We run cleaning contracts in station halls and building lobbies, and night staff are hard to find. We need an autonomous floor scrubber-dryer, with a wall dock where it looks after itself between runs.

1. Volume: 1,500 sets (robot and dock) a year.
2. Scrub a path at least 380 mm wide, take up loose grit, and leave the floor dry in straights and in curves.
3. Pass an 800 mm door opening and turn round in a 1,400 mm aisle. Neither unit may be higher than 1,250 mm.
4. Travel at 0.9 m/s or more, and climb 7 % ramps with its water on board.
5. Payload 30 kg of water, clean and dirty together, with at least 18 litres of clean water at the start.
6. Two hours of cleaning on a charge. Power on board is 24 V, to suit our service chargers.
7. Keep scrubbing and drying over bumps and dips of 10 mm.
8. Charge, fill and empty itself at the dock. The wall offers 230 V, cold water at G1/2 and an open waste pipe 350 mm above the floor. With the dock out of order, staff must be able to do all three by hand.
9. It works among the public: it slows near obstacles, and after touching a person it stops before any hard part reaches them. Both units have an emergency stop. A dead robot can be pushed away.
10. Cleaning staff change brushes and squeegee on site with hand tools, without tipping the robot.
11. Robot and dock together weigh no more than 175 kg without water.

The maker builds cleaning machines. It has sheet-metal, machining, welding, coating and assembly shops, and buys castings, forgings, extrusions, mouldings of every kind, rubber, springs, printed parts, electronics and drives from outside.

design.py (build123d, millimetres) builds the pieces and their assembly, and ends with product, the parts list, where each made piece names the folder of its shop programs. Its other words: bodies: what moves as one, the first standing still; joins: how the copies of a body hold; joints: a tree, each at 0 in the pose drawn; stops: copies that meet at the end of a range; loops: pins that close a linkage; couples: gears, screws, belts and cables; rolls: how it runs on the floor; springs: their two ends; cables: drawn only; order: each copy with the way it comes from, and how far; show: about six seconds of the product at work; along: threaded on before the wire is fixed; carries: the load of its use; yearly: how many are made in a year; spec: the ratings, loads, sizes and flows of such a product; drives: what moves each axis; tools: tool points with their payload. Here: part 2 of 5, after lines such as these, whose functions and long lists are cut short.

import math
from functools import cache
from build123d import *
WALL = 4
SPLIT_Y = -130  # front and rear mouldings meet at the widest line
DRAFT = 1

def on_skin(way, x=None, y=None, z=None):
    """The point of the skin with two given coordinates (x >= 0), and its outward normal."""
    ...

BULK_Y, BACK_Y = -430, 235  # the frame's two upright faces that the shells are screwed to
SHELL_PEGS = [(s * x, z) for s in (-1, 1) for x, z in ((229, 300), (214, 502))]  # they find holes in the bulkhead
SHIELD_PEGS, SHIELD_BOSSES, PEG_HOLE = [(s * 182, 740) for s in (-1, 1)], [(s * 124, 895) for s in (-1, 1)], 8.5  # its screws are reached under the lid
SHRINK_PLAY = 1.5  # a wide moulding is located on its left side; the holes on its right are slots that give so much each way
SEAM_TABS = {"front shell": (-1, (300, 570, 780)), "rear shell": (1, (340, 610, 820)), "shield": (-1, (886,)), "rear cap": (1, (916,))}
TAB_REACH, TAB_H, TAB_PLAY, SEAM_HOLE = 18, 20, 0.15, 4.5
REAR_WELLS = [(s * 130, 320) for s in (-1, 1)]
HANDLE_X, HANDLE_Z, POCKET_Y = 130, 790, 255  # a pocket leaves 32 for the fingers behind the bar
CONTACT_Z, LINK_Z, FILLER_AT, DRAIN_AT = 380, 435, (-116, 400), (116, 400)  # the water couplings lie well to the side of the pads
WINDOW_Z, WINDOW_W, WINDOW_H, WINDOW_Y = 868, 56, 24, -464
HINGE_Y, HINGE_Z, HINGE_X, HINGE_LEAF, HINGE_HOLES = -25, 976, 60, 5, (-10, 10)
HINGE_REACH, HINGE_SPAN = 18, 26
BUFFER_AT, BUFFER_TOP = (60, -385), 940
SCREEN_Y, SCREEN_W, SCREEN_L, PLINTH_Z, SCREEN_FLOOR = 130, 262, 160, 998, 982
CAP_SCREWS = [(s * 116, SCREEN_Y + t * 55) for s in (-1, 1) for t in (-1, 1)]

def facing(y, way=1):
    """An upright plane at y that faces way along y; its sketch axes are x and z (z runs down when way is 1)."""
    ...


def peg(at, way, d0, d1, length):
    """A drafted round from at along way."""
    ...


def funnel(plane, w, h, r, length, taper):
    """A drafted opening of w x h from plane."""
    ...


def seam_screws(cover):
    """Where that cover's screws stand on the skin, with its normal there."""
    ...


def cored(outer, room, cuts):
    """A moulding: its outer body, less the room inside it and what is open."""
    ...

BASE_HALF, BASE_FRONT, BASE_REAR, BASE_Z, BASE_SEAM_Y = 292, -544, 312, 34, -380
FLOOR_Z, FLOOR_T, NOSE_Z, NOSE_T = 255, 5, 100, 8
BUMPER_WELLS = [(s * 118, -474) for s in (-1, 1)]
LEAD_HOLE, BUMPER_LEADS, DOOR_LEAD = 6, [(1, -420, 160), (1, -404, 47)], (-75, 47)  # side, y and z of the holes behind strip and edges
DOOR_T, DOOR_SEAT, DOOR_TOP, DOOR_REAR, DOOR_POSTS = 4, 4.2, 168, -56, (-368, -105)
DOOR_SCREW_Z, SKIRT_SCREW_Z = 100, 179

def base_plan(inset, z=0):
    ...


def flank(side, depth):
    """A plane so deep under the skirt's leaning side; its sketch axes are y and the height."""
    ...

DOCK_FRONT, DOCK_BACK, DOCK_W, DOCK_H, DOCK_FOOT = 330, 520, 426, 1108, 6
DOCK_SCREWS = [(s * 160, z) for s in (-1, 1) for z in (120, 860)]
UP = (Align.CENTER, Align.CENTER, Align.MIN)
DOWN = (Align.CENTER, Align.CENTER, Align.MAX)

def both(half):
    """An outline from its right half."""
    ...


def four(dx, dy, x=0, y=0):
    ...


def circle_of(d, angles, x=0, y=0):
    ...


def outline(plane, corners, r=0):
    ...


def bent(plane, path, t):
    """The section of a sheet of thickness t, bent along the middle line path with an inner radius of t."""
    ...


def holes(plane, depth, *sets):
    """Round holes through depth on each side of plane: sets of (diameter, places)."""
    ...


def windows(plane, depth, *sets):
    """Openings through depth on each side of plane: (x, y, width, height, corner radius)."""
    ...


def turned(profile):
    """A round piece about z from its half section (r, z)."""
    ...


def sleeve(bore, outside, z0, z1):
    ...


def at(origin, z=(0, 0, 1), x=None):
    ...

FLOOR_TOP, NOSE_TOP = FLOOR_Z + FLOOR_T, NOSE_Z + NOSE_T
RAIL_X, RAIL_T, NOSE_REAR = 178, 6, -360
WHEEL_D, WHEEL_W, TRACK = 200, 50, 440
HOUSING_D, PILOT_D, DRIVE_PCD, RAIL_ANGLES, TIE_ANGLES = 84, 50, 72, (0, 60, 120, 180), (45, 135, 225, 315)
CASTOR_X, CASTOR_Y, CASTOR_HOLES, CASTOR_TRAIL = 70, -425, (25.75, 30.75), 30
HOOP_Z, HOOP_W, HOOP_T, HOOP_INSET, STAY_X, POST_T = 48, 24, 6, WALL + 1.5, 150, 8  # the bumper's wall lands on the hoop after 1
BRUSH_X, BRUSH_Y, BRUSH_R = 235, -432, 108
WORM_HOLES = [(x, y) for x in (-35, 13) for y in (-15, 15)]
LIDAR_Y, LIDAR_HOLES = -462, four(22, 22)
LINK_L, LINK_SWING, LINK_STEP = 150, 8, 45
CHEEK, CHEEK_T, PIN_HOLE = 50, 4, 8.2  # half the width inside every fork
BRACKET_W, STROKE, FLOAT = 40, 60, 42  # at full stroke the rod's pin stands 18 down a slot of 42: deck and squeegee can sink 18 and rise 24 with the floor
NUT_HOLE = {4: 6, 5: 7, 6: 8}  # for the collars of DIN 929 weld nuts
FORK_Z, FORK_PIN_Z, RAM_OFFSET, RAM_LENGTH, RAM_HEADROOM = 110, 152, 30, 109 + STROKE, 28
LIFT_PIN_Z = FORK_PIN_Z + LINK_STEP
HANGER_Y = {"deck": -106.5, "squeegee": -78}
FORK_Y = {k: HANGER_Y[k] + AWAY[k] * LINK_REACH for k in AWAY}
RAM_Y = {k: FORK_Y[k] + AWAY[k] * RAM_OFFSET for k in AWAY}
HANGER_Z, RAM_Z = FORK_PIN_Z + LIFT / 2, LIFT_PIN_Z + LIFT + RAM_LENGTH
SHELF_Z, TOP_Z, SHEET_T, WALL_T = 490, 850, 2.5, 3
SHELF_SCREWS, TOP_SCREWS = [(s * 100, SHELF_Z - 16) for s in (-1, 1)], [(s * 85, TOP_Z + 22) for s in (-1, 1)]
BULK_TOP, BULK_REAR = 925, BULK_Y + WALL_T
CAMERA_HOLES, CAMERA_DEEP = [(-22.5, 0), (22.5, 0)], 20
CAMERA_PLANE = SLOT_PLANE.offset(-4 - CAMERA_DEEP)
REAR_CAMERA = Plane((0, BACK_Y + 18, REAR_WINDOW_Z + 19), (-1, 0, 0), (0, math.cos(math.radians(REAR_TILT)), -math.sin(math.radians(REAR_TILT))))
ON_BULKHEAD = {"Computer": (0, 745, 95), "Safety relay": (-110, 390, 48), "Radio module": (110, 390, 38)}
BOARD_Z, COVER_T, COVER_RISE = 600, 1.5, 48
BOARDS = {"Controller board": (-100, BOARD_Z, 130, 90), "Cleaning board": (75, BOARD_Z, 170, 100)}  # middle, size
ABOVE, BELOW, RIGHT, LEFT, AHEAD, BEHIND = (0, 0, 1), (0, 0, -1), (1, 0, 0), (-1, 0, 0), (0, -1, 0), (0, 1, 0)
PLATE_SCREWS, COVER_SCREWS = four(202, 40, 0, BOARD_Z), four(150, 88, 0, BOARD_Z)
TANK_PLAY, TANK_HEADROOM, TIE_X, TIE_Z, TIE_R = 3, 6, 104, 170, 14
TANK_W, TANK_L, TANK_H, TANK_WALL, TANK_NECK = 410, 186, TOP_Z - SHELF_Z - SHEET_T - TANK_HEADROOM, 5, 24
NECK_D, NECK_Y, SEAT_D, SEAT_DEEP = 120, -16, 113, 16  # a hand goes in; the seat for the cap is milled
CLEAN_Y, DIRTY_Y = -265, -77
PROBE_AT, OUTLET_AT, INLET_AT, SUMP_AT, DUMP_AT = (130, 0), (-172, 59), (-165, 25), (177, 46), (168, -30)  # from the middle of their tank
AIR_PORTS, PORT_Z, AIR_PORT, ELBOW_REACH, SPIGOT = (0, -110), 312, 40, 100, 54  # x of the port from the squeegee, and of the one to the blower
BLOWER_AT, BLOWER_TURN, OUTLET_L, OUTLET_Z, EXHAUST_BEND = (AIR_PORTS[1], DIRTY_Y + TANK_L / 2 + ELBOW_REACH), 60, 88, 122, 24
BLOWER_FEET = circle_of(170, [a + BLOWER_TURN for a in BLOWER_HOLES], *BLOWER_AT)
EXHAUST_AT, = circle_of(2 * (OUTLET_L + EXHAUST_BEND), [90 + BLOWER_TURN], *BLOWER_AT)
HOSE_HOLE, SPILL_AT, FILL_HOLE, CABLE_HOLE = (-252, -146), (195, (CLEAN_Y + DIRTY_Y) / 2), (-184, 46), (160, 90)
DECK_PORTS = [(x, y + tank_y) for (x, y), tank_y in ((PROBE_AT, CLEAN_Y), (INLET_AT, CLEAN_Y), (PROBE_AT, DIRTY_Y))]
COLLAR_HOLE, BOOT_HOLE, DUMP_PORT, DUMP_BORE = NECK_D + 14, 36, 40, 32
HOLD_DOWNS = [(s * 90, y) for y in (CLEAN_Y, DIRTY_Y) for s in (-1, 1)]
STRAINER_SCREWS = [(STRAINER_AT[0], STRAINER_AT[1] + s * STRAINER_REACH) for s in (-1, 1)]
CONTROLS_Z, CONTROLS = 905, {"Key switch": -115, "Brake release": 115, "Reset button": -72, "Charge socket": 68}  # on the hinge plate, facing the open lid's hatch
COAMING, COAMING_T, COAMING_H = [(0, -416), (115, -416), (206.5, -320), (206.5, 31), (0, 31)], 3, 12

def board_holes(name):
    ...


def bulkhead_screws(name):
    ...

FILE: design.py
def make_bumper_hoop():
    """Lies flat behind the front safety edge, from one front door post to the other, and takes a bump into the frame; the edge's lead passes in a notch."""
    with BuildPart() as hoop:
        with BuildSketch(Plane.XY.offset(HOOP_Z)):
            add(base_plan(HOOP_INSET))
            add(base_plan(HOOP_INSET + HOOP_W), mode=Mode.SUBTRACT)
            with Locations((0, DOOR_POSTS[0] - POST_T / 2)):
                Rectangle(2 * BASE_HALF, 800, align=(Align.CENTER, Align.MIN), mode=Mode.SUBTRACT)
            with Locations((BASE_HALF - HOOP_INSET, BUMPER_LEADS[1][1])):
                RectangleRounded(20, 8, 3, mode=Mode.SUBTRACT)
        extrude(amount=HOOP_T)
    return hoop.part


def make_hoop_stay():
    foot = HOOP_Z + HOOP_T
    with BuildPart() as stay:
        extrude(outline(Plane.YZ, [(-529, foot), (-511, foot), (-440, NOSE_Z - 10), (-440, NOSE_Z), (-492, NOSE_Z), (-529, foot + 14)]), POST_T / 2, both=True)
    return stay.part


def make_nose_plate():
    with BuildPart() as plate:
        extrude(outline(Plane.XY.offset(NOSE_Z), both([(135, -500), (260, -460), (260, -404), (198, -400), (198, NOSE_REAR)]), 8), NOSE_T)
        add(holes(Plane.XY.offset(NOSE_TOP), 9, (8, [p for s in (-1, 1) for p in four(*CASTOR_HOLES, s * CASTOR_X, CASTOR_Y)]), (5, BUMPER_WELLS),
                  (14, [(s * BRUSH_X, BRUSH_Y) for s in (-1, 1)]),
                  (4.5, [(s * (BRUSH_X + x), BRUSH_Y + y) for s in (-1, 1) for x, y in WORM_HOLES]), (3.4, [(x, y + LIDAR_Y) for x, y in LIDAR_HOLES])),
                  mode=Mode.SUBTRACT)
    return plate.part


def channel(y0, y1, z_web, z_tips, pins, corner=4):
    """A fork bent from plate, with its web's outer face at z_web, and pin holes (y, z) through both cheeks."""
    way, x = math.copysign(1, z_tips - z_web), CHEEK + CHEEK_T / 2
    with BuildPart() as fork:
        extrude(bent(facing(y1, -1), [(-x, z_tips), (-x, z_web + way * CHEEK_T / 2), (x, z_web + way * CHEEK_T / 2), (x, z_tips)], CHEEK_T), y1 - y0, dir=(0, -1, 0))
        if corner:
            fillet(fork.edges().filter_by(Axis.X).filter_by_position(Axis.Z, z_tips - 0.1, z_tips + 0.1), corner)
        add(holes(Plane.YZ, 60, (PIN_HOLE, pins)), mode=Mode.SUBTRACT)
    return fork.part


def make_hanger():
    return channel(HANGER_Y["deck"] - 14, HANGER_Y["squeegee"] + 14, FLOOR_Z, HANGER_Z - 13, [(y, HANGER_Z + k * LINK_STEP) for y in HANGER_Y.values() for k in (0, 1)])


def make_ram_bracket():
    return channel(-BRACKET_W / 2, BRACKET_W / 2, RAM_Z + RAM_HEADROOM, FLOOR_TOP, [(0, RAM_Z)], corner=0)


def camera_tongue(seat, mid):
    """Root and tip of the tongue that is lanced from an upright plate at y = mid, and leans out to carry a camera."""
    tongue = seat.offset(-WALL_T / 2)
    return tongue.origin + tongue.y_dir * (mid - tongue.origin.Y) / tongue.y_dir.Y, tongue.origin + tongue.y_dir * 10


def make_bulkhead():
    mid, front = BULK_Y + WALL_T / 2, facing(BULK_Y, -1)
    root, tip = camera_tongue(CAMERA_PLANE, mid)
    with BuildPart() as wall:
        extrude(outline(front, both([(238, FLOOR_TOP), (238, 320), (224, 570), (194, 745), (134, 900), (85, BULK_TOP - 2 * WALL_T)])), -WALL_T)
        extrude(bent(Plane.YZ, [(mid, 900), (mid, BULK_TOP - WALL_T / 2), (-372, BULK_TOP - WALL_T / 2)], WALL_T), 85, both=True)
        add(windows(front, 4, (0, root.Z + 11, 104, 36, 0), (0, 290, 60, 24, 10), (0, 692, 80, 16, 7), (0, BOARD_Z, 386, 116, 6),
                    *[(s * 165, 440, 40, 24, 10) for s in (-1, 1)], *[(s * 70, 830, 16, 26, 7) for s in (-1, 1)]), mode=Mode.SUBTRACT)
        extrude(bent(Plane.YZ, [(mid, root.Z - 10), (mid, root.Z), (tip.Y, tip.Z)], WALL_T), 48, both=True)
        add(holes(CAMERA_PLANE, 4, (3.4, CAMERA_HOLES)), mode=Mode.SUBTRACT)
        add(holes(front, 4, (5.5, SHIELD_BOSSES + SHELF_SCREWS), (PEG_HOLE, [p for p in SHELL_PEGS + SHIELD_PEGS if p[0] > 0]), (NUT_HOLE[5], TOP_SCREWS),
                  (3.4, [(x, WINDOW_Z) for x, _ in CAMERA_HOLES]), (NUT_HOLE[4], PLATE_SCREWS + COVER_SCREWS + [p for name in ON_BULKHEAD for p in bulkhead_screws(name)])), mode=Mode.SUBTRACT)
        with BuildSketch(front):
            with Locations([p for p in SHELL_PEGS + SHIELD_PEGS if p[0] < 0]):
                SlotCenterToCenter(2 * SHRINK_PLAY, PEG_HOLE)
        extrude(amount=-WALL_T, mode=Mode.SUBTRACT)
        add(holes(Plane.XY.offset(BULK_TOP), 4, (NUT_HOLE[4], [(s * BUFFER_AT[0], BUFFER_AT[1]) for s in (-1, 1)])), mode=Mode.SUBTRACT)
    return wall.part


COUPLING_REACH, LINK_REACH_X = 28, 20
CONTACT_SCREWS, LINK_SCREWS = [(s * 70, CONTACT_Z) for s in (-1, 1)], [(s * LINK_REACH_X, LINK_Z) for s in (-1, 1)]
COUPLING_SCREWS = [(x + s * COUPLING_REACH, z) for x, z in (FILLER_AT, DRAIN_AT) for s in (-1, 1)]


def make_back_plate():
    mid = BACK_Y - WALL_T / 2
    root, tip = camera_tongue(REAR_CAMERA, mid)
    with BuildPart() as wall:
        extrude(bent(Plane.XY.offset(FLOOR_TOP), [(-160, mid - 28), (-160, mid), (160, mid), (160, mid - 28)], WALL_T), 625, dir=(0, 0, 1))
        back = facing(BACK_Y, -1)
        add(windows(back, 4, (0, CONTACT_Z, 90, 24, 8), (0, root.Z + 23, 104, 60, 0), (0, 780, 180, 90, 20), (0, 565, 220, 110, 20)), mode=Mode.SUBTRACT)
        extrude(bent(Plane.YZ, [(mid, root.Z - 10), (mid, root.Z), (tip.Y, tip.Z)], WALL_T), 48, both=True)
        add(holes(REAR_CAMERA, 4, (3.4, CAMERA_HOLES)), mode=Mode.SUBTRACT)
        add(holes(back, 4, (NUT_HOLE[5], REAR_WELLS + CONTACT_SCREWS), (NUT_HOLE[6], [(s * HANDLE_X, HANDLE_Z) for s in (-1, 1)]), (5.5, SHELF_SCREWS + TOP_SCREWS),
                  (NUT_HOLE[4], COUPLING_SCREWS + LINK_SCREWS), (28, [FILLER_AT, DRAIN_AT]), (12, [(0, LINK_Z)])), mode=Mode.SUBTRACT)
    return wall.part


RIB_FOOT_X, RIB_X, RIB_TOP = 232, 212, 932
RIB_LEDGE_X, RIB_LEDGE_H = 195, 8  # the tip of the ledge under the shelf


def seam_rib(side):
    """Stands on the floor plate behind the side seam, which its edge backs and shuts; shelf and top deck back it in turn.
    Its ledge carries the shelf's side flange under the tanks."""
    edge = [p - n * (WALL + 0.4) for p, n in (on_skin(-1, y=SPLIT_Y - 2, z=z) for z in (*range(FLOOR_TOP, 840, 60), 860, 900, RIB_TOP))]
    with BuildPart() as rib:
        corners = [(RIB_FOOT_X, FLOOR_TOP), (edge[0].X, FLOOR_TOP), *((p.X, p.Z) for p in edge[1:]), (RIB_X, edge[-1].Z), (RIB_X, SHELF_Z),
                   (RIB_LEDGE_X, SHELF_Z), (RIB_LEDGE_X, SHELF_Z - RIB_LEDGE_H), (RIB_FOOT_X, SHELF_Z - 50)]
        extrude(outline(facing(SPLIT_Y, -1), corners), WALL_T / 2, both=True)
        fillet(rib.edges().filter_by(Axis.Y).sort_by_distance((RIB_X, SPLIT_Y, SHELF_Z))[0], WALL_T / 2)
        for cover in SEAM_TABS:
            for seat, normal in seam_screws(cover)[1::2]:
                middle, up = seat - normal * (WALL + TAB_PLAY + WALL_T / 2), Vector(-normal.Z, 0, normal.X).normalized()
                out, along = Vector(up.Z, 0, -up.X), normal.cross(up).normalized()
                corner = middle + along * (SPLIT_Y - middle.Y) / along.Y
                section = Plane(corner, out, up)
                add(windows(Plane(corner, out, (0, 1, 0)), WALL_T, (0, 0, 4 * WALL_T, TAB_H + 2 * WALL_T, 0)), mode=Mode.SUBTRACT)
                tip = section.to_local_coords(middle + (middle - corner).normalized() * 10)
                extrude(bent(section, [(-3 * WALL_T, 0), (0, 0), (tip.X, tip.Y)], WALL_T), TAB_H / 2, both=True)
                add(holes(Plane(middle, z_dir=normal), WALL_T, (NUT_HOLE[4], [(0, 0)])), mode=Mode.SUBTRACT)
        if side < 0:
            mirror(about=Plane.YZ, mode=Mode.REPLACE)
    return rib.part


def make_left_seam_rib():
    return seam_rib(1)


def make_right_seam_rib():
    return seam_rib(-1)


def make_shelf():
    mid, t = SHELF_Z + SHEET_T / 2, SHEET_T
    front, rear, side = CLEAN_Y - TANK_L / 2 - TANK_PLAY - t / 2, DIRTY_Y + TANK_L / 2 + TANK_PLAY + t / 2, TANK_W / 2 + TANK_PLAY + t / 2
    with BuildPart() as shelf:
        extrude(bent(Plane.YZ, [(BULK_REAR + t / 2, mid - 28), (BULK_REAR + t / 2, mid), (0, mid)], t), 148, both=True)
        extrude(bent(Plane.YZ, [(0, mid), (BACK_Y - WALL_T - t / 2, mid), (BACK_Y - WALL_T - t / 2, mid - 28)], t), 121, both=True)
        extrude(bent(facing(202, -1), [(-side, mid + 28), (-side, mid), (side, mid), (side, mid + 28)], t), 562, dir=(0, -1, 0))
        top = Plane.XY.offset(mid)
        for y, way in ((front, -1), (rear, 1)):  # lanced stops for the tanks
            add(windows(top, 2, (0, y + way * 9, 70, 32, 0)), mode=Mode.SUBTRACT)
            extrude(bent(Plane.YZ, [(y - way * 12, mid), (y, mid), (y, mid + 20)], t), 32, both=True)
        add(windows(top, 2, (70, 150, 90, 100, 30), *[(s * 82, -402, 96, 28, 10) for s in (-1, 1)]), mode=Mode.SUBTRACT)
        add(windows(top, 40, (*EXHAUST_AT, 60, 60, 0)), mode=Mode.SUBTRACT)
        add(holes(top, 2, (NUT_HOLE[4], BLOWER_FEET), (60, [BLOWER_AT]), (36, [(OUTLET_AT[0], CLEAN_Y + OUTLET_AT[1]), CABLE_HOLE]), (44, [(SUMP_AT[0], DIRTY_Y + SUMP_AT[1])]),
                  (DUMP_PORT + 16, [(DUMP_AT[0], DIRTY_Y + DUMP_AT[1])]), (16, [SPILL_AT, FILL_HOLE])), mode=Mode.SUBTRACT)
        add(holes(facing(-100, -1), 340, (NUT_HOLE[5], SHELF_SCREWS)), mode=Mode.SUBTRACT)
    return shelf.part


def make_top_deck():
    """With its coaming it is a tray under the lid: what is spilled or overflows there runs down a hose to the floor."""
    mid, t = TOP_Z + SHEET_T / 2, SHEET_T
    with BuildPart() as deck:
        extrude(bent(Plane.YZ, [(BULK_REAR + t / 2, mid + 32), (BULK_REAR + t / 2, mid), (BACK_Y - WALL_T - t / 2, mid), (BACK_Y - WALL_T - t / 2, mid + 32)], t), 105,
                both=True)
        extrude(outline(Plane.XY.offset(TOP_Z), both([(105, BULK_REAR + 2 * t), (105, BULK_REAR + 3 * t), (117, BULK_REAR + 3 * t), (210, -322), (210, 50), (190, 160),
                                                      (105, BACK_Y - WALL_T - 2 * t)])), t)
        add(windows(Plane.XY.offset(TOP_Z), 40, (0, BULK_REAR, 132, 6 * t, 0)), mode=Mode.SUBTRACT)
        add(holes(Plane.XY.offset(TOP_Z), 3, (COLLAR_HOLE, [(0, y + NECK_Y) for y in (CLEAN_Y, DIRTY_Y)]), (40, [CABLE_HOLE]), (BOOT_HOLE, DECK_PORTS),
                  (16, [SPILL_AT, FILL_HOLE]), (NUT_HOLE[6], HOLD_DOWNS), (NUT_HOLE[4], STRAINER_SCREWS)), mode=Mode.SUBTRACT)
        add(holes(facing(BULK_REAR, -1), 4, (5.5, TOP_SCREWS)) + holes(facing(BACK_Y - WALL_T, -1), 4, (NUT_HOLE[5], TOP_SCREWS)), mode=Mode.SUBTRACT)
    return deck.part


def make_coaming():
    """Half of the rim; the other half is the same piece turned over."""
    with BuildPart() as coaming:
        extrude(bent(Plane.XY, COAMING, COAMING_T), COAMING_H / 2, both=True)
    return coaming.part


HINGE_SCREWS = [(s * HINGE_X + dx, HINGE_Z - HINGE_REACH) for s in (-1, 1) for dx in HINGE_HOLES]


def make_hinge_plate():
    y, z = HINGE_Y + HINGE_LEAF + SHEET_T / 2, TOP_Z + 1.5 * SHEET_T
    with BuildPart() as plate:
        extrude(bent(Plane.YZ, [(y + 30, z), (y, z), (y, HINGE_Z - 7)], SHEET_T), 140, both=True)
        add(holes(facing(y, -1), 3, (4.5, HINGE_SCREWS), (22.3, [(x, CONTROLS_Z) for x in CONTROLS.values()])), mode=Mode.SUBTRACT)
    return plate.part


def make_console():
    z = SCREEN_FLOOR - WALL - SHEET_T / 2
    with BuildPart() as console:
        extrude(bent(facing(SCREEN_Y, -1), [(-130, TOP_Z + SHEET_T), (-130, z), (130, z), (130, TOP_Z + SHEET_T)], SHEET_T), 66, both=True)
        add(holes(Plane.XY.offset(z), 3, (NUT_HOLE[5], CAP_SCREWS), (30, [(0, SCREEN_Y)])), mode=Mode.SUBTRACT)
    return console.part


def make_board_cover():
    foot, face = BULK_REAR + COVER_T / 2, BULK_REAR + COVER_RISE
    with BuildPart() as cover:
        extrude(bent(Plane.YZ, [(y, BOARD_Z + z) for y, z in ((foot, -96), (foot, -62), (face, -62), (face, 62), (foot, 62), (foot, 96))], COVER_T), 180, both=True)
        add(holes(facing(foot, -1), 2, (4.5, COVER_SCREWS)), mode=Mode.SUBTRACT)
        add(windows(Plane.XY.offset(BOARD_Z), 70, *[(x, foot + 19, w - 20, 24, 6) for x, _, w, _ in BOARDS.values()]), mode=Mode.SUBTRACT)
    return cover.part


def make_board_plate():
    """Carries both boards, and comes out forward with them."""
    with BuildPart() as plate:
        with BuildSketch(facing(BULK_Y, -1)):
            with Locations((0, BOARD_Z)):
                RectangleRounded(418, 140, 8)
        extrude(amount=WALL_T)
        add(holes(facing(BULK_Y, -1), 4, (4.5, PLATE_SCREWS), (3, [(x + u, z + v) for name, (x, z, _, _) in BOARDS.items() for u, v in board_holes(name)])),
            mode=Mode.SUBTRACT)
    return plate.part


POST_THREAD = 9
POST_HOLES = [flank(1, DOOR_SEAT).location * Pos(0, z) for z in (DOOR_SCREW_Z, SKIRT_SCREW_Z)]


def door_post_blank():
    foot, knee = (flank(1, DOOR_SEAT).from_local_coords((0, v)) for v in (BASE_Z + 1, SKIRT_SCREW_Z + 8))
    with BuildPart() as post:
        extrude(outline(facing(0, -1), [(foot.X - 20, foot.Z), (foot.X, foot.Z), (knee.X, knee.Z), (259, 196), (259, FLOOR_Z), (227, FLOOR_Z)]), POST_T / 2, both=True)
    return post.part


def make_door_post():
    """Hangs edgewise from the floor plate; door and skirt are screwed to its outer edge."""
    with BuildPart() as post:
        add(door_post_blank())
        add([hole.moved(seat) for seat in POST_HOLES for hole in blind([(0, 0)], 4, 0, POST_THREAD, -1)], mode=Mode.SUBTRACT)
    return post.part


def tank_body(wall, above=0):
    """A tank's outside, or the room in it; two flutes stiffen each broad side, and two moulded tubes tie the sides together against water and vacuum."""
    with BuildPart() as body:
        with BuildSketch(Plane.XY.offset(wall)) as plan:
            RectangleRounded(TANK_W - 2 * wall, TANK_L - 2 * wall, 36 - wall)
            with Locations(*four(48, TANK_L / 2 + 24)):
                Circle(30 + wall, mode=Mode.SUBTRACT)
            fillet(plan.vertices().filter_by(lambda v: abs(v.X) < 100), 20 - wall)
        extrude(amount=TANK_H - 2 * wall)
        fillet(body.edges().group_by(Axis.Z)[0] + body.edges().group_by(Axis.Z)[-1], 12 - wall)
        with Locations((0, NECK_Y, TANK_H - 20)):
            Cylinder(NECK_D / 2 - wall, 20 + TANK_NECK + above, align=UP)
        if wall:
            fillet(body.edges().filter_by(GeomType.CIRCLE).filter_by(lambda e: e.is_closed).sort_by(Axis.Z)[0], wall)
        waist, reach = TIE_R + wall, TANK_L / 2 + 1
        tie = turned([(0, -reach), (waist + 3, -reach), (waist, 0), (waist + 3, reach), (0, reach)])
        add([tie.moved(at((s * TIE_X, 0, TIE_Z), (0, 1, 0))) for s in (-1, 1)], mode=Mode.SUBTRACT)
        fillet(body.edges().filter_by(GeomType.CIRCLE).filter_by(lambda e: abs(e.arc_center.Z - TIE_Z) < 1 and abs(e.arc_center.Y) > 1), 8 - wall)
    return body.part


CLEAN_PORTS = [((*OUTLET_AT, 0), ABOVE, 16), ((*PROBE_AT, TANK_H), BELOW, 12), ((*INLET_AT, TANK_H), BELOW, 16.5)]
DIRTY_PORTS = [((*PROBE_AT, TANK_H), BELOW, 12), ((*SUMP_AT, 0), ABOVE, 25), ((*DUMP_AT, 0), ABOVE, DUMP_PORT),
               *[((x, TANK_L / 2, PORT_Z), AHEAD, AIR_PORT) for x in AIR_PORTS]]


def tank(ports):
    with BuildPart() as vessel:
        add(tank_body(0))
        add(tank_body(TANK_WALL, 1), mode=Mode.SUBTRACT)
        with Locations((0, NECK_Y, TANK_H + TANK_NECK)):
            Cylinder(SEAT_D / 2, SEAT_DEEP, align=DOWN, mode=Mode.SUBTRACT)
        add([Solid.make_cylinder(d / 2, 10, Plane(Vector(p) - Vector(way), z_dir=way)) for p, way, d in ports], mode=Mode.SUBTRACT)
    return vessel.part


def make_clean_tank():
    return tank(CLEAN_PORTS)


def make_recovery_tank():
    return tank(DIRTY_PORTS)


DOCK_WALL_Y, DOCK_BRIDGE_Y = DOCK_BACK - 23, 365
CHARGER_Z, CHARGER_REACH, GLAND_AT, EARTH_AT = 235, 130, (70, 325), (-70, 325)
ON_DOCK = {"Dock controller": (0, 750, 62), "Dock contactor": (90, 560, 30), "Dock valve": (-108, 560, 24), "Dock relay": (90, 650, 48)}  # as on the bulkhead
MAINS_HOLE, MOUNT_H = (-20, 560), 15
ROOM_WALL_Y, SPACER_D, SPACER_WALL = DOCK_BACK + 12 + WALL_T / 2, 20, 3
WALL_ANCHORS = four(145, 85, 0, FILLER_AT[1])  # M8 anchors go through spacers above and below the couplings, so their push goes straight into the wall
SPACER_L = ROOM_WALL_Y - DOCK_WALL_Y - WALL_T


def dock_screws(name):
    x, z, reach = ON_DOCK[name]
    return [(x - reach, z), (x + reach, z)]


def make_dock_frame():
    y, lip = DOCK_WALL_Y + WALL_T / 2, ROOM_WALL_Y - WALL_T / 2
    with BuildPart() as frame:
        extrude(bent(Plane.YZ, [(DOCK_FRONT + 5, WALL_T / 2), (y, WALL_T / 2), (y, 900), (lip, 900), (lip, 945)], WALL_T), 174, both=True)
        add(holes(facing(y, -1), 3, (NUT_HOLE[5], DOCK_SCREWS + [(s * CHARGER_REACH, CHARGER_Z) for s in (-1, 1)] + [EARTH_AT]), (16.2, [GLAND_AT]),
                  (NUT_HOLE[4], [p for name in ON_DOCK for p in dock_screws(name)]), (22, [MAINS_HOLE]), (36, [DRAIN_AT]), (9, WALL_ANCHORS)), mode=Mode.SUBTRACT)
        add(holes(facing(lip, -1), 3, (9, [(s * 120, 928) for s in (-1, 1)])), mode=Mode.SUBTRACT)  # for the wall plugs
    return frame.part


def make_wall_spacer():
    return sleeve(SPACER_D - 2 * SPACER_WALL, SPACER_D, 0, SPACER_L)


def make_dock_bridge():
    y = DOCK_BRIDGE_Y + SHEET_T / 2
    with BuildPart() as bridge:
        extrude(bent(Plane.XY.offset(CONTACT_Z - 35), [(-168, DOCK_WALL_Y), (-168, y), (168, y), (168, DOCK_WALL_Y)], SHEET_T), LINK_Z - CONTACT_Z + 60, dir=(0, 0, 1))
        add(holes(facing(y, -1), 3, (NUT_HOLE[5], CONTACT_SCREWS), (NUT_HOLE[4], COUPLING_SCREWS + LINK_SCREWS), (36, [FILLER_AT, DRAIN_AT]), (12, [(0, LINK_Z)])),
            mode=Mode.SUBTRACT)
        add(windows(facing(y, -1), 3, (0, CONTACT_Z, 90, 24, 8)), mode=Mode.SUBTRACT)
    return bridge.part


# ---------------------------------------------------------------- traction drive; z is the distance from the robot's middle
HOUSING_FROM, PILOT_TO, BEARING_SEAT, BEARINGS_AT, SEAL_AT = 132, 190, 174, (136, 160), 183
REDUCER_FROM, MOTOR_FROM, BRAKE_FROM, ENCODER_FROM = 88, 52, 23, 9
HUB_FROM, HUB_TO, KEY_AT_Z, KEY_L, END_WASHER = 198, 239, 218, 28, 4
AXLE_FLAT, AXLE_FROM, AXLE_THREAD, KEYWAY_FLOOR, RATIO = 6, 112, 16, 6.5, 30
BRAKE_SCREWS, ENCODER_SCREWS, LEVER_R = circle_of(48, (90, 210, 330)), circle_of(32, (0, 180)), 50
HOUSING_PROFILE = [(24, HOUSING_FROM), (HOUSING_D / 2 - 0.5, HOUSING_FROM), (HOUSING_D / 2, HOUSING_FROM + 0.5), (HOUSING_D / 2, RAIL_X), (PILOT_D / 2, RAIL_X),
                   (PILOT_D / 2, PILOT_TO - 1), (PILOT_D / 2 - 1, PILOT_TO),
                   (20.5, PILOT_TO), (20, PILOT_TO - 0.5), (20, SEAL_AT), (18.5, SEAL_AT), (18.5, BEARING_SEAT), (23.494, BEARING_SEAT), (23.494, HOUSING_FROM + 0.5)]  # K7 seats for two 6204 bearings and a 28 x 40 x 7 seal
AXLE_PROFILE = [(0, AXLE_FROM), (7.49, AXLE_FROM), (7.99, AXLE_FROM + 0.5), (7.99, HOUSING_FROM - 1), (9.5, HOUSING_FROM - 1), (10.005, HOUSING_FROM - 0.5),
                (10.005, BEARING_SEAT), (12.3, BEARING_SEAT), (14, BEARING_SEAT + 5), (14, HUB_FROM),  # a cone of 19 degrees leads the seal's lip on, to DIN 3760
                (9.99, HUB_FROM), (9.99, HUB_TO - 1.5), (9.49, HUB_TO - 1), (0, HUB_TO - 1)]
HOUSING_THREADS = [(RAIL_ANGLES, RAIL_X, -1, 6, 13), (TIE_ANGLES, HOUSING_FROM, 1, 5, 12)]
CLIP_GROOVE = (19, BEARINGS_AT[0] - 1.3, BEARINGS_AT[0])  # DIN 471, 20 x 1.2


def blind(spots, d, z, depth, way):
    """Tapped holes from the face at z, toward way: the thread, then the drill's run-out and point."""
    core = {3: 2.5, 4: 3.3, 5: 4.2, 6: 5, 8: 6.8}[d] / 2
    hole = turned([(0, 0), (d / 2, 0), (d / 2, depth), (core, depth), (core, depth + d / 2), (0, depth + d / 2 + 0.6 * core)])
    return [hole.moved(at((x, y, z), (0, 0, way))) for x, y in spots]


def make_bearing_housing():
    with BuildPart() as housing:
        add(turned(HOUSING_PROFILE))
        for angles, z, way, d, depth in HOUSING_THREADS:
            add(blind(circle_of(DRIVE_PCD, angles), d, z, depth, way), mode=Mode.SUBTRACT)
    return housing.part


def flat(across, z0, z1):
    """What a flat takes off a shaft, on its +y side."""
    return Solid.make_box(40, 20, z1 - z0, Plane((-20, across, z0)))


def make_axle():
    with BuildPart() as axle:
        add(turned(AXLE_PROFILE))
        add([sleeve(CLIP_GROOVE[0], 24, *CLIP_GROOVE[1:]), flat(AXLE_FLAT, AXLE_FROM, HOUSING_FROM - 2), *blind([(0, 0)], 8, HUB_TO - 1, AXLE_THREAD, -1)],
            mode=Mode.SUBTRACT)
        with BuildSketch(Plane((0, KEYWAY_FLOOR, KEY_AT_Z), (0, 0, 1), (0, 1, 0))):  # DIN 6885 keyway, 6 x 3.5
            SlotOverall(KEY_L, 6)
        extrude(amount=5, mode=Mode.SUBTRACT)
    return axle.part


def make_key():
    with BuildPart() as key:
        with BuildSketch(Plane((0, KEYWAY_FLOOR, KEY_AT_Z), (0, 0, 1), (0, 1, 0))):
            SlotOverall(KEY_L, 6.02)  # tight in the axle, as h9 in P9
        extrude(amount=6)
    return key.part


SPACER_PROFILE = [(10.05, 0), (13, 0), (13, 10), (10.05, 10)]


def make_bearing_spacer():
    return turned(SPACER_PROFILE)


def make_wheel_hub():
    inner, outer, rim = (TRACK - WHEEL_W) / 2, (TRACK + WHEEL_W) / 2, WHEEL_D / 2 - 14
    with BuildPart() as hub:
        add(turned([(10, HUB_FROM), (22, HUB_FROM), (24, 215), (rim - 9, 215), (rim - 6, inner), (rim, inner), (rim, outer), (rim - 6, outer), (rim - 9, 225), (24, 225),
                    (22, HUB_TO), (10, HUB_TO)]))
        add([Solid.make_box(6.04, 12.8, 60, Plane((-3.02, 0, 190))), *holes(Plane.XY.offset(220), 10, (26, circle_of(100, range(0, 360, 60))))], mode=Mode.SUBTRACT)
    return hub.part


def make_tyre():
    with BuildPart() as tyre:
        add(sleeve(WHEEL_D - 28, WHEEL_D, (TRACK - WHEEL_W) / 2, (TRACK + WHEEL_W) / 2))
        fillet(tyre.edges().filter_by(GeomType.CIRCLE).group_by(SortBy.RADIUS)[-1], 7)
    return tyre.part


def make_reducer_case():
    with BuildPart() as case:
        add(turned([(6, REDUCER_FROM), (HOUSING_D / 2, REDUCER_FROM), (HOUSING_D / 2, HOUSING_FROM), (23.46, HOUSING_FROM), (23.46, BEARINGS_AT[0]), (20, BEARINGS_AT[0]),
                    (20, HOUSING_FROM - 2), (28, HOUSING_FROM - 2), (28, REDUCER_FROM + 4), (6, REDUCER_FROM + 4)]))
        add(holes(Plane.XY.offset(110), 30, (5.5, circle_of(DRIVE_PCD, TIE_ANGLES))), mode=Mode.SUBTRACT)
    return case.part


def d_bore(d, across, z0, z1):
    return Solid.make_cylinder(d / 2, z1 - z0, Plane((0, 0, z0))).cut(flat(across, z0 - 1, z1 + 1))


def make_reducer_carrier():
    with BuildPart() as carrier:
        add(turned([(0, 108), (7.05, 108), (7.05, REDUCER_FROM + 4.1), (27.95, REDUCER_FROM + 4.1), (27.95, HOUSING_FROM - 2.1), (0, HOUSING_FROM - 2.1)]))
        add(d_bore(16, AXLE_FLAT + 0.01, AXLE_FROM - 1, HOUSING_FROM), mode=Mode.SUBTRACT)
    return carrier.part


def make_reducer_sun():
    with BuildPart() as sun:
        add(sleeve(0, 14, REDUCER_FROM + 4.1, 107.9))
        add(d_bore(8, 3.5, REDUCER_FROM, 105), mode=Mode.SUBTRACT)
    return sun.part


def make_traction_stator():
    with BuildPart() as stator:
        add(turned([(4.03, MOTOR_FROM), (HOUSING_D / 2, MOTOR_FROM), (HOUSING_D / 2, REDUCER_FROM), (4.03, REDUCER_FROM), (4.03, REDUCER_FROM - 5),
                    (19.5, REDUCER_FROM - 5), (19.5, MOTOR_FROM + 5), (4.03, MOTOR_FROM + 5)]))
        add(holes(Plane.XY.offset(70), 30, (5.5, circle_of(DRIVE_PCD, TIE_ANGLES))) + blind(BRAKE_SCREWS, 3, MOTOR_FROM, 8, 1), mode=Mode.SUBTRACT)
    return stator.part


def make_traction_rotor():
    with BuildPart() as rotor:
        add([sleeve(0, 8, ENCODER_FROM + 3, 104), sleeve(0, 38, MOTOR_FROM + 5.1, REDUCER_FROM - 5.1)])
        add([flat(3.5, REDUCER_FROM + 2, 105), flat(3.5, ENCODER_FROM, MOTOR_FROM - 0.2)], mode=Mode.SUBTRACT)
    return rotor.part


def make_brake_body():
    with BuildPart() as body:
        add(turned([(5, BRAKE_FROM), (28, BRAKE_FROM), (28, MOTOR_FROM), (20.5, MOTOR_FROM), (20.5, MOTOR_FROM - 5.2), (7.5, MOTOR_FROM - 5.2), (7.5, MOTOR_FROM - 12),
                    (5, MOTOR_FROM - 12)]))
        with Locations(*[(0, -27, MOTOR_FROM - back) for back in (3, 16)]):  # the stop for a Bowden cable and the release lever that it pulls, drawn as one with the body
            Box(10, LEVER_R - 23, 4, align=(Align.CENTER, Align.MAX, Align.CENTER))
        add(holes(Plane.XY.offset(40), 20, (3.2, BRAKE_SCREWS)) + blind(ENCODER_SCREWS, 3, BRAKE_FROM, 8, 1), mode=Mode.SUBTRACT)
    return body.part


def make_brake_disc():
    with BuildPart() as disc:
        add([sleeve(0, 40, MOTOR_FROM - 5.1, MOTOR_FROM - 0.3), sleeve(0, 14, MOTOR_FROM - 10, MOTOR_FROM - 1)])
        add(d_bore(8, 3.5, 30, 60), mode=Mode.SUBTRACT)
    return disc.part

def make_encoder_case():
    with BuildPart() as case:
        add(turned([(0, ENCODER_FROM), (20, ENCODER_FROM), (20, BRAKE_FROM), (12.5, BRAKE_FROM), (12.5, ENCODER_FROM + 2), (0, ENCODER_FROM + 2)]))
        add(holes(Plane.XY.offset(16), 10, (3.2, ENCODER_SCREWS)), mode=Mode.SUBTRACT)
    return case.part


def make_encoder_disc():
    with BuildPart() as disc:
        add([sleeve(0, 24, ENCODER_FROM + 5, ENCODER_FROM + 6), sleeve(0, 12, ENCODER_FROM + 5, BRAKE_FROM - 1)])
        add(d_bore(8, 3.5, 0, 30), mode=Mode.SUBTRACT)
    return disc.part


# ---------------------------------------------------------------- castors and side brushes
CASTOR_AXLE = (0, CASTOR_TRAIL, -62.5)


def make_castor_plate():
    with BuildPart() as plate:
        with BuildSketch():
            RectangleRounded(67, 77, 6)
            with Locations(*four(*CASTOR_HOLES)):
                Circle(4.1, mode=Mode.SUBTRACT)
        extrude(amount=-2.5)
        add(turned([(0, -2.5), (18, -2.5), (23, -6.9), (5, -6.9), (5, -14.1), (7.5, -14.1), (5, -16.5), (0, -16.5)]))
    return plate.part


def make_castor_fork():
    with BuildPart() as fork:
        extrude(bent(Plane.XZ, [(-17.25, -80), (-17.25, -12.75), (17.25, -12.75), (17.25, -80)], 2.5), 60, both=True)
        extrude(outline(Plane.YZ, [(-25, -10), (25, -10), (42, -66), (34, -74), (24, -72), (-25, -22)]), 30, both=True, mode=Mode.INTERSECT)
        add(turned([(0, -11.6), (25, -11.6), (23, -7), (0, -7)]))
        Cylinder(5.1, 34, mode=Mode.SUBTRACT)
        with Locations(Location(CASTOR_AXLE, (0, 90, 0))):
            Cylinder(4, 42)
    return fork.part


def make_castor_wheel():
    with BuildPart() as wheel:
        with Locations(Location(CASTOR_AXLE, (0, 90, 0))):
            Cylinder(37.5, 25)
        fillet(wheel.edges().filter_by(GeomType.CIRCLE), 4)
        with Locations(Location(CASTOR_AXLE, (0, 90, 0))):
            Cylinder(9, 31.6)
            Cylinder(4.1, 40, mode=Mode.SUBTRACT)
    return wheel.part


def make_brush_motor():
    with BuildPart() as motor:
        with BuildSketch():
            with Locations((-11, 0)):
                RectangleRounded(58, 40, 3)
        extrude(amount=33)
        add([sleeve(0, 13, -1, 1), Solid.make_cylinder(15.75, 54, Plane((-39, 0, 17), z_dir=(-1, 0, 0)))])
        add([turned([(0, -2), (4.03, -2), (4.03, 10), (12, 10), (12, 20), (0, 20)]), *blind(WORM_HOLES, 4, 0, 8, 1)], mode=Mode.SUBTRACT)
    return motor.part


def make_brush_motor_shaft():
    with BuildPart() as shaft:
        add([sleeve(0, 8, -28, 12), sleeve(0, 23.8, 10.1, 19.9)])
        add(flat(3, -28, -12), mode=Mode.SUBTRACT)
    return shaft.part


HUB_FOOT, HUB_TOP, HUB_SET_Z, HUB_BORE_DEEP = 44, 96, 88, 19
BRUSH_SCREWS = [(-15, 0), (15, 0)]
HUB_PROFILE = [(0, HUB_FOOT), (20.5, HUB_FOOT), (21, HUB_FOOT + 0.5), (21, HUB_FOOT + 8), (10, HUB_FOOT + 8), (10, HUB_TOP - 0.5), (9.5, HUB_TOP), (0, HUB_TOP)]


def make_brush_hub():
    with BuildPart() as hub:
        add(turned(HUB_PROFILE))
        add(turned([(0, HUB_TOP), (4, HUB_TOP), (4, HUB_TOP - HUB_BORE_DEEP), (3.9, HUB_TOP - HUB_BORE_DEEP), (3.9, HUB_TOP - HUB_BORE_DEEP - 1),
                    (0, HUB_TOP - HUB_BORE_DEEP - 3.3)]), mode=Mode.SUBTRACT)
        add([*holes(Plane.XY.offset(HUB_FOOT + 4), 5, (4, BRUSH_SCREWS)), Solid.make_cylinder(2, 12, Plane((0, 0, HUB_SET_Z), z_dir=(0, 1, 0)))], mode=Mode.SUBTRACT)
    return hub.part


def make_side_brush():
    with BuildPart() as brush:
        add(turned([(0, HUB_FOOT), (36, HUB_FOOT), (40, HUB_FOOT - 6), (40, 20), (24, 20), (24, HUB_FOOT - 6), (0, HUB_FOOT - 6)]))
        for turn in range(0, 360, 20):
            for fan, tip_z in ((-3.6, 2.9), (0, 6), (3.6, 2.9)):
                root, tip = Vector(34, 0, 23.5 + tip_z).rotate(Axis.Z, turn + 1.6 * fan), Vector(BRUSH_R, 0, tip_z).rotate(Axis.Z, turn + fan)
                add(peg(root, tip - root, 2.8, 6, (tip - root).length))
        add(holes(Plane.XY.offset(HUB_FOOT), 8, (4.5, BRUSH_SCREWS)), mode=Mode.SUBTRACT)
    return brush.part


# ---------------------------------------------------------------- lifts: deck and squeegee share forks, links, pins and actuators
LINK_HALF, LINK_T, LINK_EYE = CHEEK - 1.5, 3, 11
KINGPIN_V, KINGPIN_D, KINGPIN_THREAD, KINGPIN_PLATE, STOP_D, SWING = -4, 16, 12, 10, 12, 30
STOP_R = RAM_OFFSET - KINGPIN_V


def make_fork():
    with BuildPart() as fork:
        add(channel(-20, RAM_OFFSET + 15, FORK_Z, FORK_PIN_Z + LINK_STEP + 12, [(0, FORK_PIN_Z), (0, FORK_PIN_Z + LINK_STEP)]))
        with BuildSketch(Plane.YZ):
            with Locations((RAM_OFFSET, LIFT_PIN_Z - FLOAT / 2)):
                SlotCenterToCenter(FLOAT, PIN_HOLE, rotation=90)
        extrude(amount=60, both=True, mode=Mode.SUBTRACT)
        with BuildSketch(Plane.XY.offset(FORK_Z)):
            with Locations((0, KINGPIN_V)):
                Circle(KINGPIN_THREAD / 2 + 0.25)
            with BuildLine(mode=Mode.PRIVATE) as path:
                CenterArc((0, KINGPIN_V), STOP_R, 90 - SWING, 2 * SWING)
            SlotArc(path.wire(), STOP_D + 0.4)
        extrude(amount=CHEEK_T, mode=Mode.SUBTRACT)
    return fork.part


def make_kingpin_plate():
    """Welded under the squeegee's fork; the kingpin's shoulder stands in its reamed bore."""
    with BuildPart() as plate:
        with BuildSketch(Plane.XY.offset(FORK_Z)):
            with Locations((0, KINGPIN_V + 1)):
                RectangleRounded(2 * (CHEEK - CHEEK_T), 34, 5)
            with Locations((0, KINGPIN_V)):
                Circle(KINGPIN_D / 2, mode=Mode.SUBTRACT)
        extrude(amount=-KINGPIN_PLATE)
    return plate.part


def make_link():
    x, web = LINK_HALF - LINK_T / 2, LINK_EYE + 1.5 * LINK_T
    with BuildPart() as link:
        extrude(bent(facing(LINK_L / 2, -1), [(-x, 0), (-x, web), (x, web), (x, 0)], LINK_T), LINK_L / 2 - 28, both=True)
        for s in (-1, 1):
            with BuildSketch(Plane.YZ.offset(s * x)):
                with Locations((LINK_L / 2, 0)):
                    SlotCenterToCenter(LINK_L, 2 * LINK_EYE)
            extrude(amount=LINK_T / 2, both=True)
        add(holes(Plane.YZ, 60, (10, [(0, 0), (LINK_L, 0)])), mode=Mode.SUBTRACT)
    return link.part


def flanged_bush(bore, outside, flange, length):
    return turned([(bore / 2 + 0.02, 1), (flange / 2, 1), (flange / 2, 0), (outside / 2 + 0.02, 0), (outside / 2 + 0.02, 1 - length), (bore / 2 + 0.02, 1 - length)])


PIN_GRIP = 2 * (CHEEK + CHEEK_T) + 0.8


def make_pin():
    return turned([(0, 3), (6, 3), (6.5, 2.5), (6.5, 0), (3.98, 0), (3.98, -PIN_GRIP), (3.5, -PIN_GRIP), (3.5, -PIN_GRIP - 0.95), (3.98, -PIN_GRIP - 0.95),
                   (3.98, -PIN_GRIP - 3), (3.2, -PIN_GRIP - 4), (0, -PIN_GRIP - 4)])


def make_ram_case():
    """The actuator hangs from its rear eye at the origin; its motor lies toward +y."""
    with BuildPart() as case:
        with BuildSketch(Plane.XY.offset(-12)):
            with Locations((0, 19)):
                SlotOverall(82, 44, rotation=90)
        extrude(amount=-30)
        with Locations((0, 0, 10)):
            Box(20, 20, 24, align=DOWN)
        add([sleeve(0, 33, 21 - RAM_LENGTH, -40), Solid.make_cylinder(19, 60, Plane((0, 38, -100)))])
        add([turned([(0, -44), (12.1, -44), (12.1, -59.2 - STROKE), (10.05, -59.2 - STROKE), (10.05, -RAM_LENGTH), (0, -RAM_LENGTH)]), *holes(Plane.YZ, 12, (8.1, [(0, 0)]))],
            mode=Mode.SUBTRACT)
    return case.part


def make_ram_rod():
    with BuildPart() as rod:
        add(turned([(0, -49), (12, -49), (12, -59), (10, -59), (10, -RAM_LENGTH - 14), (0, -RAM_LENGTH - 14)]))
        add(holes(Plane.YZ, 12, (8.1, [(0, -RAM_LENGTH)])), mode=Mode.SUBTRACT)
    return rod.part


# Round the end of the deck's rod, under a washer that bears on the pin's spacers; 1.4 N/mm: on a level floor it adds 53 N to the deck's 125 N of weight.
SPRING_D, SPRING_WIRE, SPRING_COILS, SPRING_FREE, SPRING_FITTED = 25, 2, 8, 94, LIFT_PIN_Z - 8 - FORK_Z - CHEEK_T
GUIDE_L, GUIDE_THREAD = 18, 9
GUIDE_PROFILE = [(0, 0), (5.5, 0), (6, 0.5), (6, CHEEK_T + 0.2), (10, CHEEK_T + 0.2), (10, GUIDE_L - 1), (9, GUIDE_L), (0, GUIDE_L)]


def make_spring_guide():
    with BuildPart() as guide:
        add(turned(GUIDE_PROFILE))
        add(blind([(0, 0)], 5, 0, GUIDE_THREAD, 1), mode=Mode.SUBTRACT)
    return guide.part


def make_deck_spring():
    return sleeve(SPRING_D - 2 * SPRING_WIRE, SPRING_D, 0, SPRING_FITTED)


# ---------------------------------------------------------------- brush deck; drawn on the floor and placed at its lift
DECK_Y, DECK_HALF, HOOD_T, END_T = -243, 222, 2, 4
HOOD_FRONT, HOOD_REAR, DECK_FOOT = DECK_Y - 108, DECK_Y + 135, 18
ROLLER_D, ROLLER_GAP, ROLLER_HALF = 100, 104, 214
ROLLER_Z, DECK_MOTOR_Z = ROLLER_D / 2, 153
PULLEY_TEETH, BELT_PITCH, PULLEY_FROM = (20, 60), 3, 233
PULLEY_SET_Z, ROTOR_FLAT = PULLEY_FROM + 15, 3.5
CUP_D, CUP_SCREWS, MOTOR_SCREWS = 36, circle_of(46, (90, 210, 330)), circle_of(45, (45, 135, 225, 315))
END_OUT, GUARD_RISE = DECK_HALF + END_T, 28
SPRAY_V, SPRAY_Z, SPRAY_HALF, SPRAY_JETS = 95, 96, 236, range(-175, 176, 70)
SPRAY_D, SPRAY_WALL, JET_D = 10, 1, 1.5
ROOF_Z = FORK_Z - HOOD_T
TRAY_V, TRAY_W, TRAY_FLOOR, TRAY_TOP, TRAY_WALL = 118.5, 28, DECK_FOOT + HOOD_T, 70, 2.5  # its middle lies TRAY_V behind the deck's
TRAY_Y, TRAY_SCREW_Z, TRAY_HOLES = DECK_Y + TRAY_V, TRAY_TOP + 10, range(-210, 211, 20)
TRAY_DRAIN_Y = TRAY_Y - 7  # ahead of the shelf that the tray slides on
THUMB_SCREWS, THUMB_SHANK = [(-6, 28), (38, 114), (74, 114)], 28  # their heads stand clear of the belt guard, their tips of the hood
SPRAY_ELBOW = (30, 11)  # its reach beyond the bar, and its rise
BELT_WAY = Vector(ROLLER_GAP / 2, DECK_MOTOR_Z - ROLLER_Z).normalized()
BELT_SPAN = math.hypot(ROLLER_GAP / 2, DECK_MOTOR_Z - ROLLER_Z)
GUARD_FEET = [(-47, 50), (47, 123)]  # across and along the belt
GUARD_CORNER = [(4, -40), (40, -40), (40, -17.5), (29, -17.5), (4, -29)]  # cut away, so that the guard stands no lower than the end plate
GUARD_SCREWS = [(-ROLLER_GAP / 2 + BELT_WAY.X * v + BELT_WAY.Y * u, ROLLER_Z + BELT_WAY.Y * v - BELT_WAY.X * u) for u, v in GUARD_FEET]


def make_hood():
    """Its rear wall turns in at the foot, as a shelf for the tray."""
    front, rear, top, foot = HOOD_FRONT + HOOD_T / 2, HOOD_REAR - HOOD_T / 2, FORK_Z - HOOD_T / 2, DECK_FOOT + HOOD_T / 2
    with BuildPart() as hood:
        extrude(bent(Plane.YZ, [(front, 45), (front, top), (rear, top), (rear, foot), (rear - 20, foot)], HOOD_T), DECK_HALF, both=True)
        add(holes(Plane.XY.offset(ROOF_Z), 3, (5.5, [(0, RAM_Y["deck"])])), mode=Mode.SUBTRACT)
    return hood.part


def make_end_plate():
    """Seen from outside: the belt runs to the roller at -x, and the other roller slides out through the arch at +x.
    The tray passes under the wings; the motor's slots tension the belt."""
    driven, idling = (-ROLLER_GAP / 2, ROLLER_Z), (ROLLER_GAP / 2, ROLLER_Z)
    wing, waist, under = HOOD_REAR - DECK_Y, TRAY_V - TRAY_W / 2 - 1, TRAY_TOP + 1.5
    with BuildPart() as plate:
        with BuildSketch(Plane.XY.offset(DECK_HALF)) as side:
            Polygon((30 - waist, DECK_FOOT), (idling[0], DECK_FOOT), (idling[0], under), *both([(wing, under), (wing, 114), (32, 190)]), (-waist, under), (-waist, 45),
                    align=None)
            with Locations((idling[0], 0)):
                SlotCenterToCenter(2 * ROLLER_Z, ROLLER_D + 2, rotation=90, mode=Mode.SUBTRACT)
            fillet(side.vertices().filter_by(lambda v: abs(v.Y - ROLLER_Z) > 1), 3)
            for d, spots in ((25.2, [(0, 0)]), (5.5, MOTOR_SCREWS)):
                with Locations(*[(u, DECK_MOTOR_Z + v) for u, v in spots]):
                    SlotCenterToCenter(3, d, rotation=math.degrees(math.atan2(BELT_WAY.Y, BELT_WAY.X)), mode=Mode.SUBTRACT)
        extrude(amount=END_T)
        add(holes(Plane.XY.offset(END_OUT), 5, (CUP_D + 0.2, [driven]), (4, [(driven[0] + u, driven[1] + v) for u, v in CUP_SCREWS] + GUARD_SCREWS + THUMB_SCREWS),
                  (4, [(TRAY_V, TRAY_SCREW_Z)]), (SPRAY_D + 0.2, [(s * SPRAY_V, SPRAY_Z) for s in (-1, 1)])), mode=Mode.SUBTRACT)
    return plate.part


def make_idler_plate():
    """Shuts the end plate's arch and carries the idler; three thumb screws hold it."""
    x, face = ROLLER_GAP / 2, Plane.XY.offset(END_OUT)
    with BuildPart() as plate:
        extrude(outline(face, [(-14, DECK_FOOT), (78, DECK_FOOT), (103, 45), (103, 76), (84, 92), (83, 121), (29, 121), (-14, 44)], 5), END_T)
        add(holes(face, 5, (CUP_D + 0.2, [(x, ROLLER_Z)]), (4, [(x + u, ROLLER_Z + v) for u, v in CUP_SCREWS]), (4.3, THUMB_SCREWS)), mode=Mode.SUBTRACT)
    return plate.part


def make_spray_bar():
    with BuildPart() as bar:
        add(sleeve(SPRAY_D - 2 * SPRAY_WALL, SPRAY_D, -SPRAY_HALF, SPRAY_HALF))
        add([Solid.make_cylinder(JET_D / 2, 6, Plane((0, 0, z), z_dir=(0, -1, 0))) for z in SPRAY_JETS], mode=Mode.SUBTRACT)
    return bar.part


def make_spray_elbow():
    """Pushed onto the spray bar, which ends at the origin; it leads the hose over the front roller's way out."""
    reach, rise = SPRAY_ELBOW
    leg = Plane((0, 0, reach), z_dir=(0, 1, 0))
    with BuildPart() as elbow:
        add([sleeve(0, 14, -8, reach + 7), Solid.make_cylinder(4.5, rise, leg)])
        add([sleeve(0, SPRAY_D - 0.6, -8, 0), sleeve(0, 8, 0, reach + 4), Solid.make_cylinder(3, rise, leg)], mode=Mode.SUBTRACT)
    return elbow.part


def make_belt_guard():
    """Along y from the roller's axis to the motor's; shut at both ends, but for the corner that faces the floor."""
    foot, face, low, high = END_OUT + COVER_T / 2, END_OUT + GUARD_RISE, -22, BELT_SPAN + 18
    with BuildPart() as guard:
        extrude(bent(facing(high, -1), [(-55, foot), (-35, foot), (-35, face), (35, face), (35, foot), (55, foot)], COVER_T), high - low, dir=(0, -1, 0))
        add(windows(Plane.XY.offset(END_OUT), 4.5, (-46, -25, 26, 100, 0), (-46, 125, 26, 100, 0), (46, 43, 26, 140, 0)), mode=Mode.SUBTRACT)
        extrude(bent(Plane.YZ.offset(-31), [(-33, foot + 5), (-33, face), (0, face)], COVER_T), 51, dir=(1, 0, 0))
        extrude(bent(Plane.YZ, [(high - 10, face), (high + 4, face), (high + 4, foot + 5)], COVER_T), 31, both=True)
        extrude(outline(Plane.XY.offset(END_OUT), GUARD_CORNER), GUARD_RISE + COVER_T, mode=Mode.SUBTRACT)
        add(holes(Plane.XY.offset(END_OUT), 2, (4.5, GUARD_FEET)), mode=Mode.SUBTRACT)
    return guard.part


CUP_FROM = END_OUT - 8
CUP_PROFILE = [(14.3, CUP_FROM), (CUP_D / 2 - 0.5, CUP_FROM), (CUP_D / 2, CUP_FROM + 0.5), (CUP_D / 2, END_OUT), (28, END_OUT), (28, END_OUT + 4), (11, END_OUT + 4),
               (11, END_OUT), (13.994, END_OUT), (13.994, CUP_FROM + 0.3)]  # K7 seat for a 6001 bearing
STUB_FROM, STUB_TO, STUB_FLAT, DOG_Z = ROLLER_HALF - 26, 251, 4, ROLLER_HALF - 8
ROLLER_PLAY, JOURNAL_R = 0.6, 6.005  # k6 in a 6001 bearing


def plug_profile(shoulder):
    """The end of a stub that goes into the roller, up to the shoulder for its bearing; its collar covers the bearing and flings the water off."""
    collar = ROLLER_HALF + ROLLER_PLAY
    return [(0, STUB_FROM), (8.97, STUB_FROM), (9.97, STUB_FROM + 1), (9.97, collar), (17, collar), (17, shoulder - 0.8), (8, shoulder - 0.8), (8, shoulder),
            (JOURNAL_R, shoulder)]


IDLER_PROFILE = [*plug_profile(CUP_FROM + END_T), (JOURNAL_R, END_OUT + END_T + 1.5), (5.5, END_OUT + END_T + 2), (0, END_OUT + END_T + 2)]
STUB_PROFILE = [*plug_profile(CUP_FROM), (JOURNAL_R, PULLEY_FROM - 0.5), (5.5, PULLEY_FROM), (5, PULLEY_FROM), (5, STUB_TO - 0.5), (4.5, STUB_TO), (0, STUB_TO)]


def make_bearing_cup():
    with BuildPart() as cup:
        add(turned(CUP_PROFILE))
        add(holes(Plane.XY.offset(END_OUT), 5, (4.5, CUP_SCREWS)), mode=Mode.SUBTRACT)
    return cup.part


def make_idler_stub():
    return turned(IDLER_PROFILE)


def make_drive_stub():
    with BuildPart() as stub:
        add(turned(STUB_PROFILE))
        add([flat(STUB_FLAT, PULLEY_FROM, STUB_TO), *holes(Plane.YZ, 12, (5, [(0, DOG_Z)]))], mode=Mode.SUBTRACT)
    return stub.part


def make_roller():
    with BuildPart() as roller:
        with BuildSketch():
            Circle(27)
            with PolarLocations(37, 14):
                Rectangle(25.6, 8)
        extrude(amount=ROLLER_HALF, both=True)
        add([sleeve(0, 20, ROLLER_HALF - 28, ROLLER_HALF), sleeve(0, 20, -ROLLER_HALF, 28 - ROLLER_HALF),
             Solid.make_box(32, 5.1, 12, Plane((-16, -2.55, ROLLER_HALF - 12)))], mode=Mode.SUBTRACT)
    return roller.part


def make_deck_motor():
    with BuildPart() as motor:
        add(turned([(0, 97), (28, 97), (31.5, 101), (31.5, DECK_HALF), (12.5, DECK_HALF), (12.5, DECK_HALF + 2), (4.03, DECK_HALF + 2), (4.03, 204), (18.5, 204),
                    (18.5, 114), (4.03, 114), (4.03, 104), (0, 104)]))
        add(blind(MOTOR_SCREWS, 5, DECK_HALF, 9, -1), mode=Mode.SUBTRACT)
    return motor.part


def make_deck_rotor():
    with BuildPart() as rotor:
        add([sleeve(0, 8, 105, STUB_TO), sleeve(0, 36, 114.1, 203.9)])
        add(flat(ROTOR_FLAT, PULLEY_FROM - 2, STUB_TO), mode=Mode.SUBTRACT)
    return rotor.part


def pulley_r(teeth):
    return teeth * BELT_PITCH / math.tau - 0.38


def make_pulley(teeth, bore, across):
    r, z = pulley_r(teeth), PULLEY_FROM
    with BuildPart() as pulley:
        add(turned([(0, z), (r + 2.5, z), (r + 2.5, z + 1), (r, z + 1), (r, z + 11), (r + 2.5, z + 11), (r + 2.5, z + 12), (bore * 0.9, z + 12), (bore * 0.9, z + 18),
                    (0, z + 18)]))
        add(holes(Plane.XY.offset(z + 6), 5, (1.8, circle_of(2 * r - 0.4, [360 * k / teeth for k in range(teeth)]))) + [d_bore(bore, across, z - 1, z + 20)],
            mode=Mode.SUBTRACT)
        add(Solid.make_cylinder(1.5, bore, Plane((0, 0, PULLEY_SET_Z), z_dir=(0, 1, 0))), mode=Mode.SUBTRACT)
    return pulley.part


def make_belt():
    """Along y from the roller's axis to the motor's."""
    small, large = (pulley_r(t) for t in PULLEY_TEETH)
    lean = math.degrees(math.asin((large - small) / BELT_SPAN))
    with BuildPart() as belt:
        for grow, mode in ((1.3, Mode.ADD), (0, Mode.SUBTRACT)):
            with BuildSketch(Plane.XY.offset(PULLEY_FROM + 1.5)):
                with BuildLine():
                    low, high = CenterArc((0, 0), large + grow, 180 - lean, 180 + 2 * lean), CenterArc((0, BELT_SPAN), small + grow, lean, 180 - 2 * lean)
                    Line(low @ 1, high @ 0)
                    Line(high @ 1, low @ 0)
                make_face()
            extrude(amount=9, mode=mode)
    return belt.part


def tray_form():
    """A trough as long as the deck, behind the rear roller, which throws the sweepings over into it; the water leaves through its floor.
    It slides out to the robot's left by its tab, and one thumb screw holds its lug to the end plate."""
    rim = Plane((0, TRAY_Y, TRAY_TOP), (1, 0, 0), (0, 0, -1))
    with BuildPart() as outer:
        add(funnel(rim, 2 * END_OUT + 2 * TRAY_WALL, TRAY_W, 5, TRAY_TOP - TRAY_FLOOR, DRAFT))
        fillet(outer.edges().group_by(Axis.Z)[0], 3)
        add(funnel(rim.shift_origin((END_OUT + 14, TRAY_Y, TRAY_TOP)), 40, TRAY_W - 4, 6, TRAY_WALL, DRAFT))
        add(funnel(Plane((END_OUT + TRAY_WALL / 2, TRAY_Y, TRAY_TOP)), TRAY_WALL, 18, 0.5, 17, 0.5))
    with BuildPart() as room:
        add(funnel(rim, 2 * END_OUT, TRAY_W - 2 * TRAY_WALL, 5 - TRAY_WALL, TRAY_TOP - TRAY_FLOOR - TRAY_WALL, DRAFT))
        fillet(room.edges().group_by(Axis.Z)[0], 1)
    drains = [peg((x, TRAY_DRAIN_Y, TRAY_FLOOR), ABOVE, 2.8, 3, TRAY_WALL) for x in TRAY_HOLES]
    return outer.part, room.part, [Compound([*drains, peg((END_OUT + 20, TRAY_Y, TRAY_TOP), BELOW, 18.2, 18, TRAY_WALL)])]


def make_tray():
    with BuildPart() as tray:
        add(cored(*tray_form()))
        add(holes(Plane.YZ.offset(END_OUT), 4, (4.5, [(TRAY_Y, TRAY_SCREW_Z)])), mode=Mode.SUBTRACT)
    return tray.part


# ---------------------------------------------------------------- squeegee
KINGPIN_Y = FORK_Y["squeegee"] + KINGPIN_V
BEAM_Z, BEAM_T, ARM_T, ARM_TUBE, ARM_WALL, ARM_END = 50, 3, 4, 35, 2, 222
FRONT_ARC, REAR_ARC = -276, -182  # where the centres of the two arcs lie: the blades close in toward the tips
BLADE_T, STRAP_T, RIB_T, BLADE_SCREW_Z = 3, 1.5, 4, 36
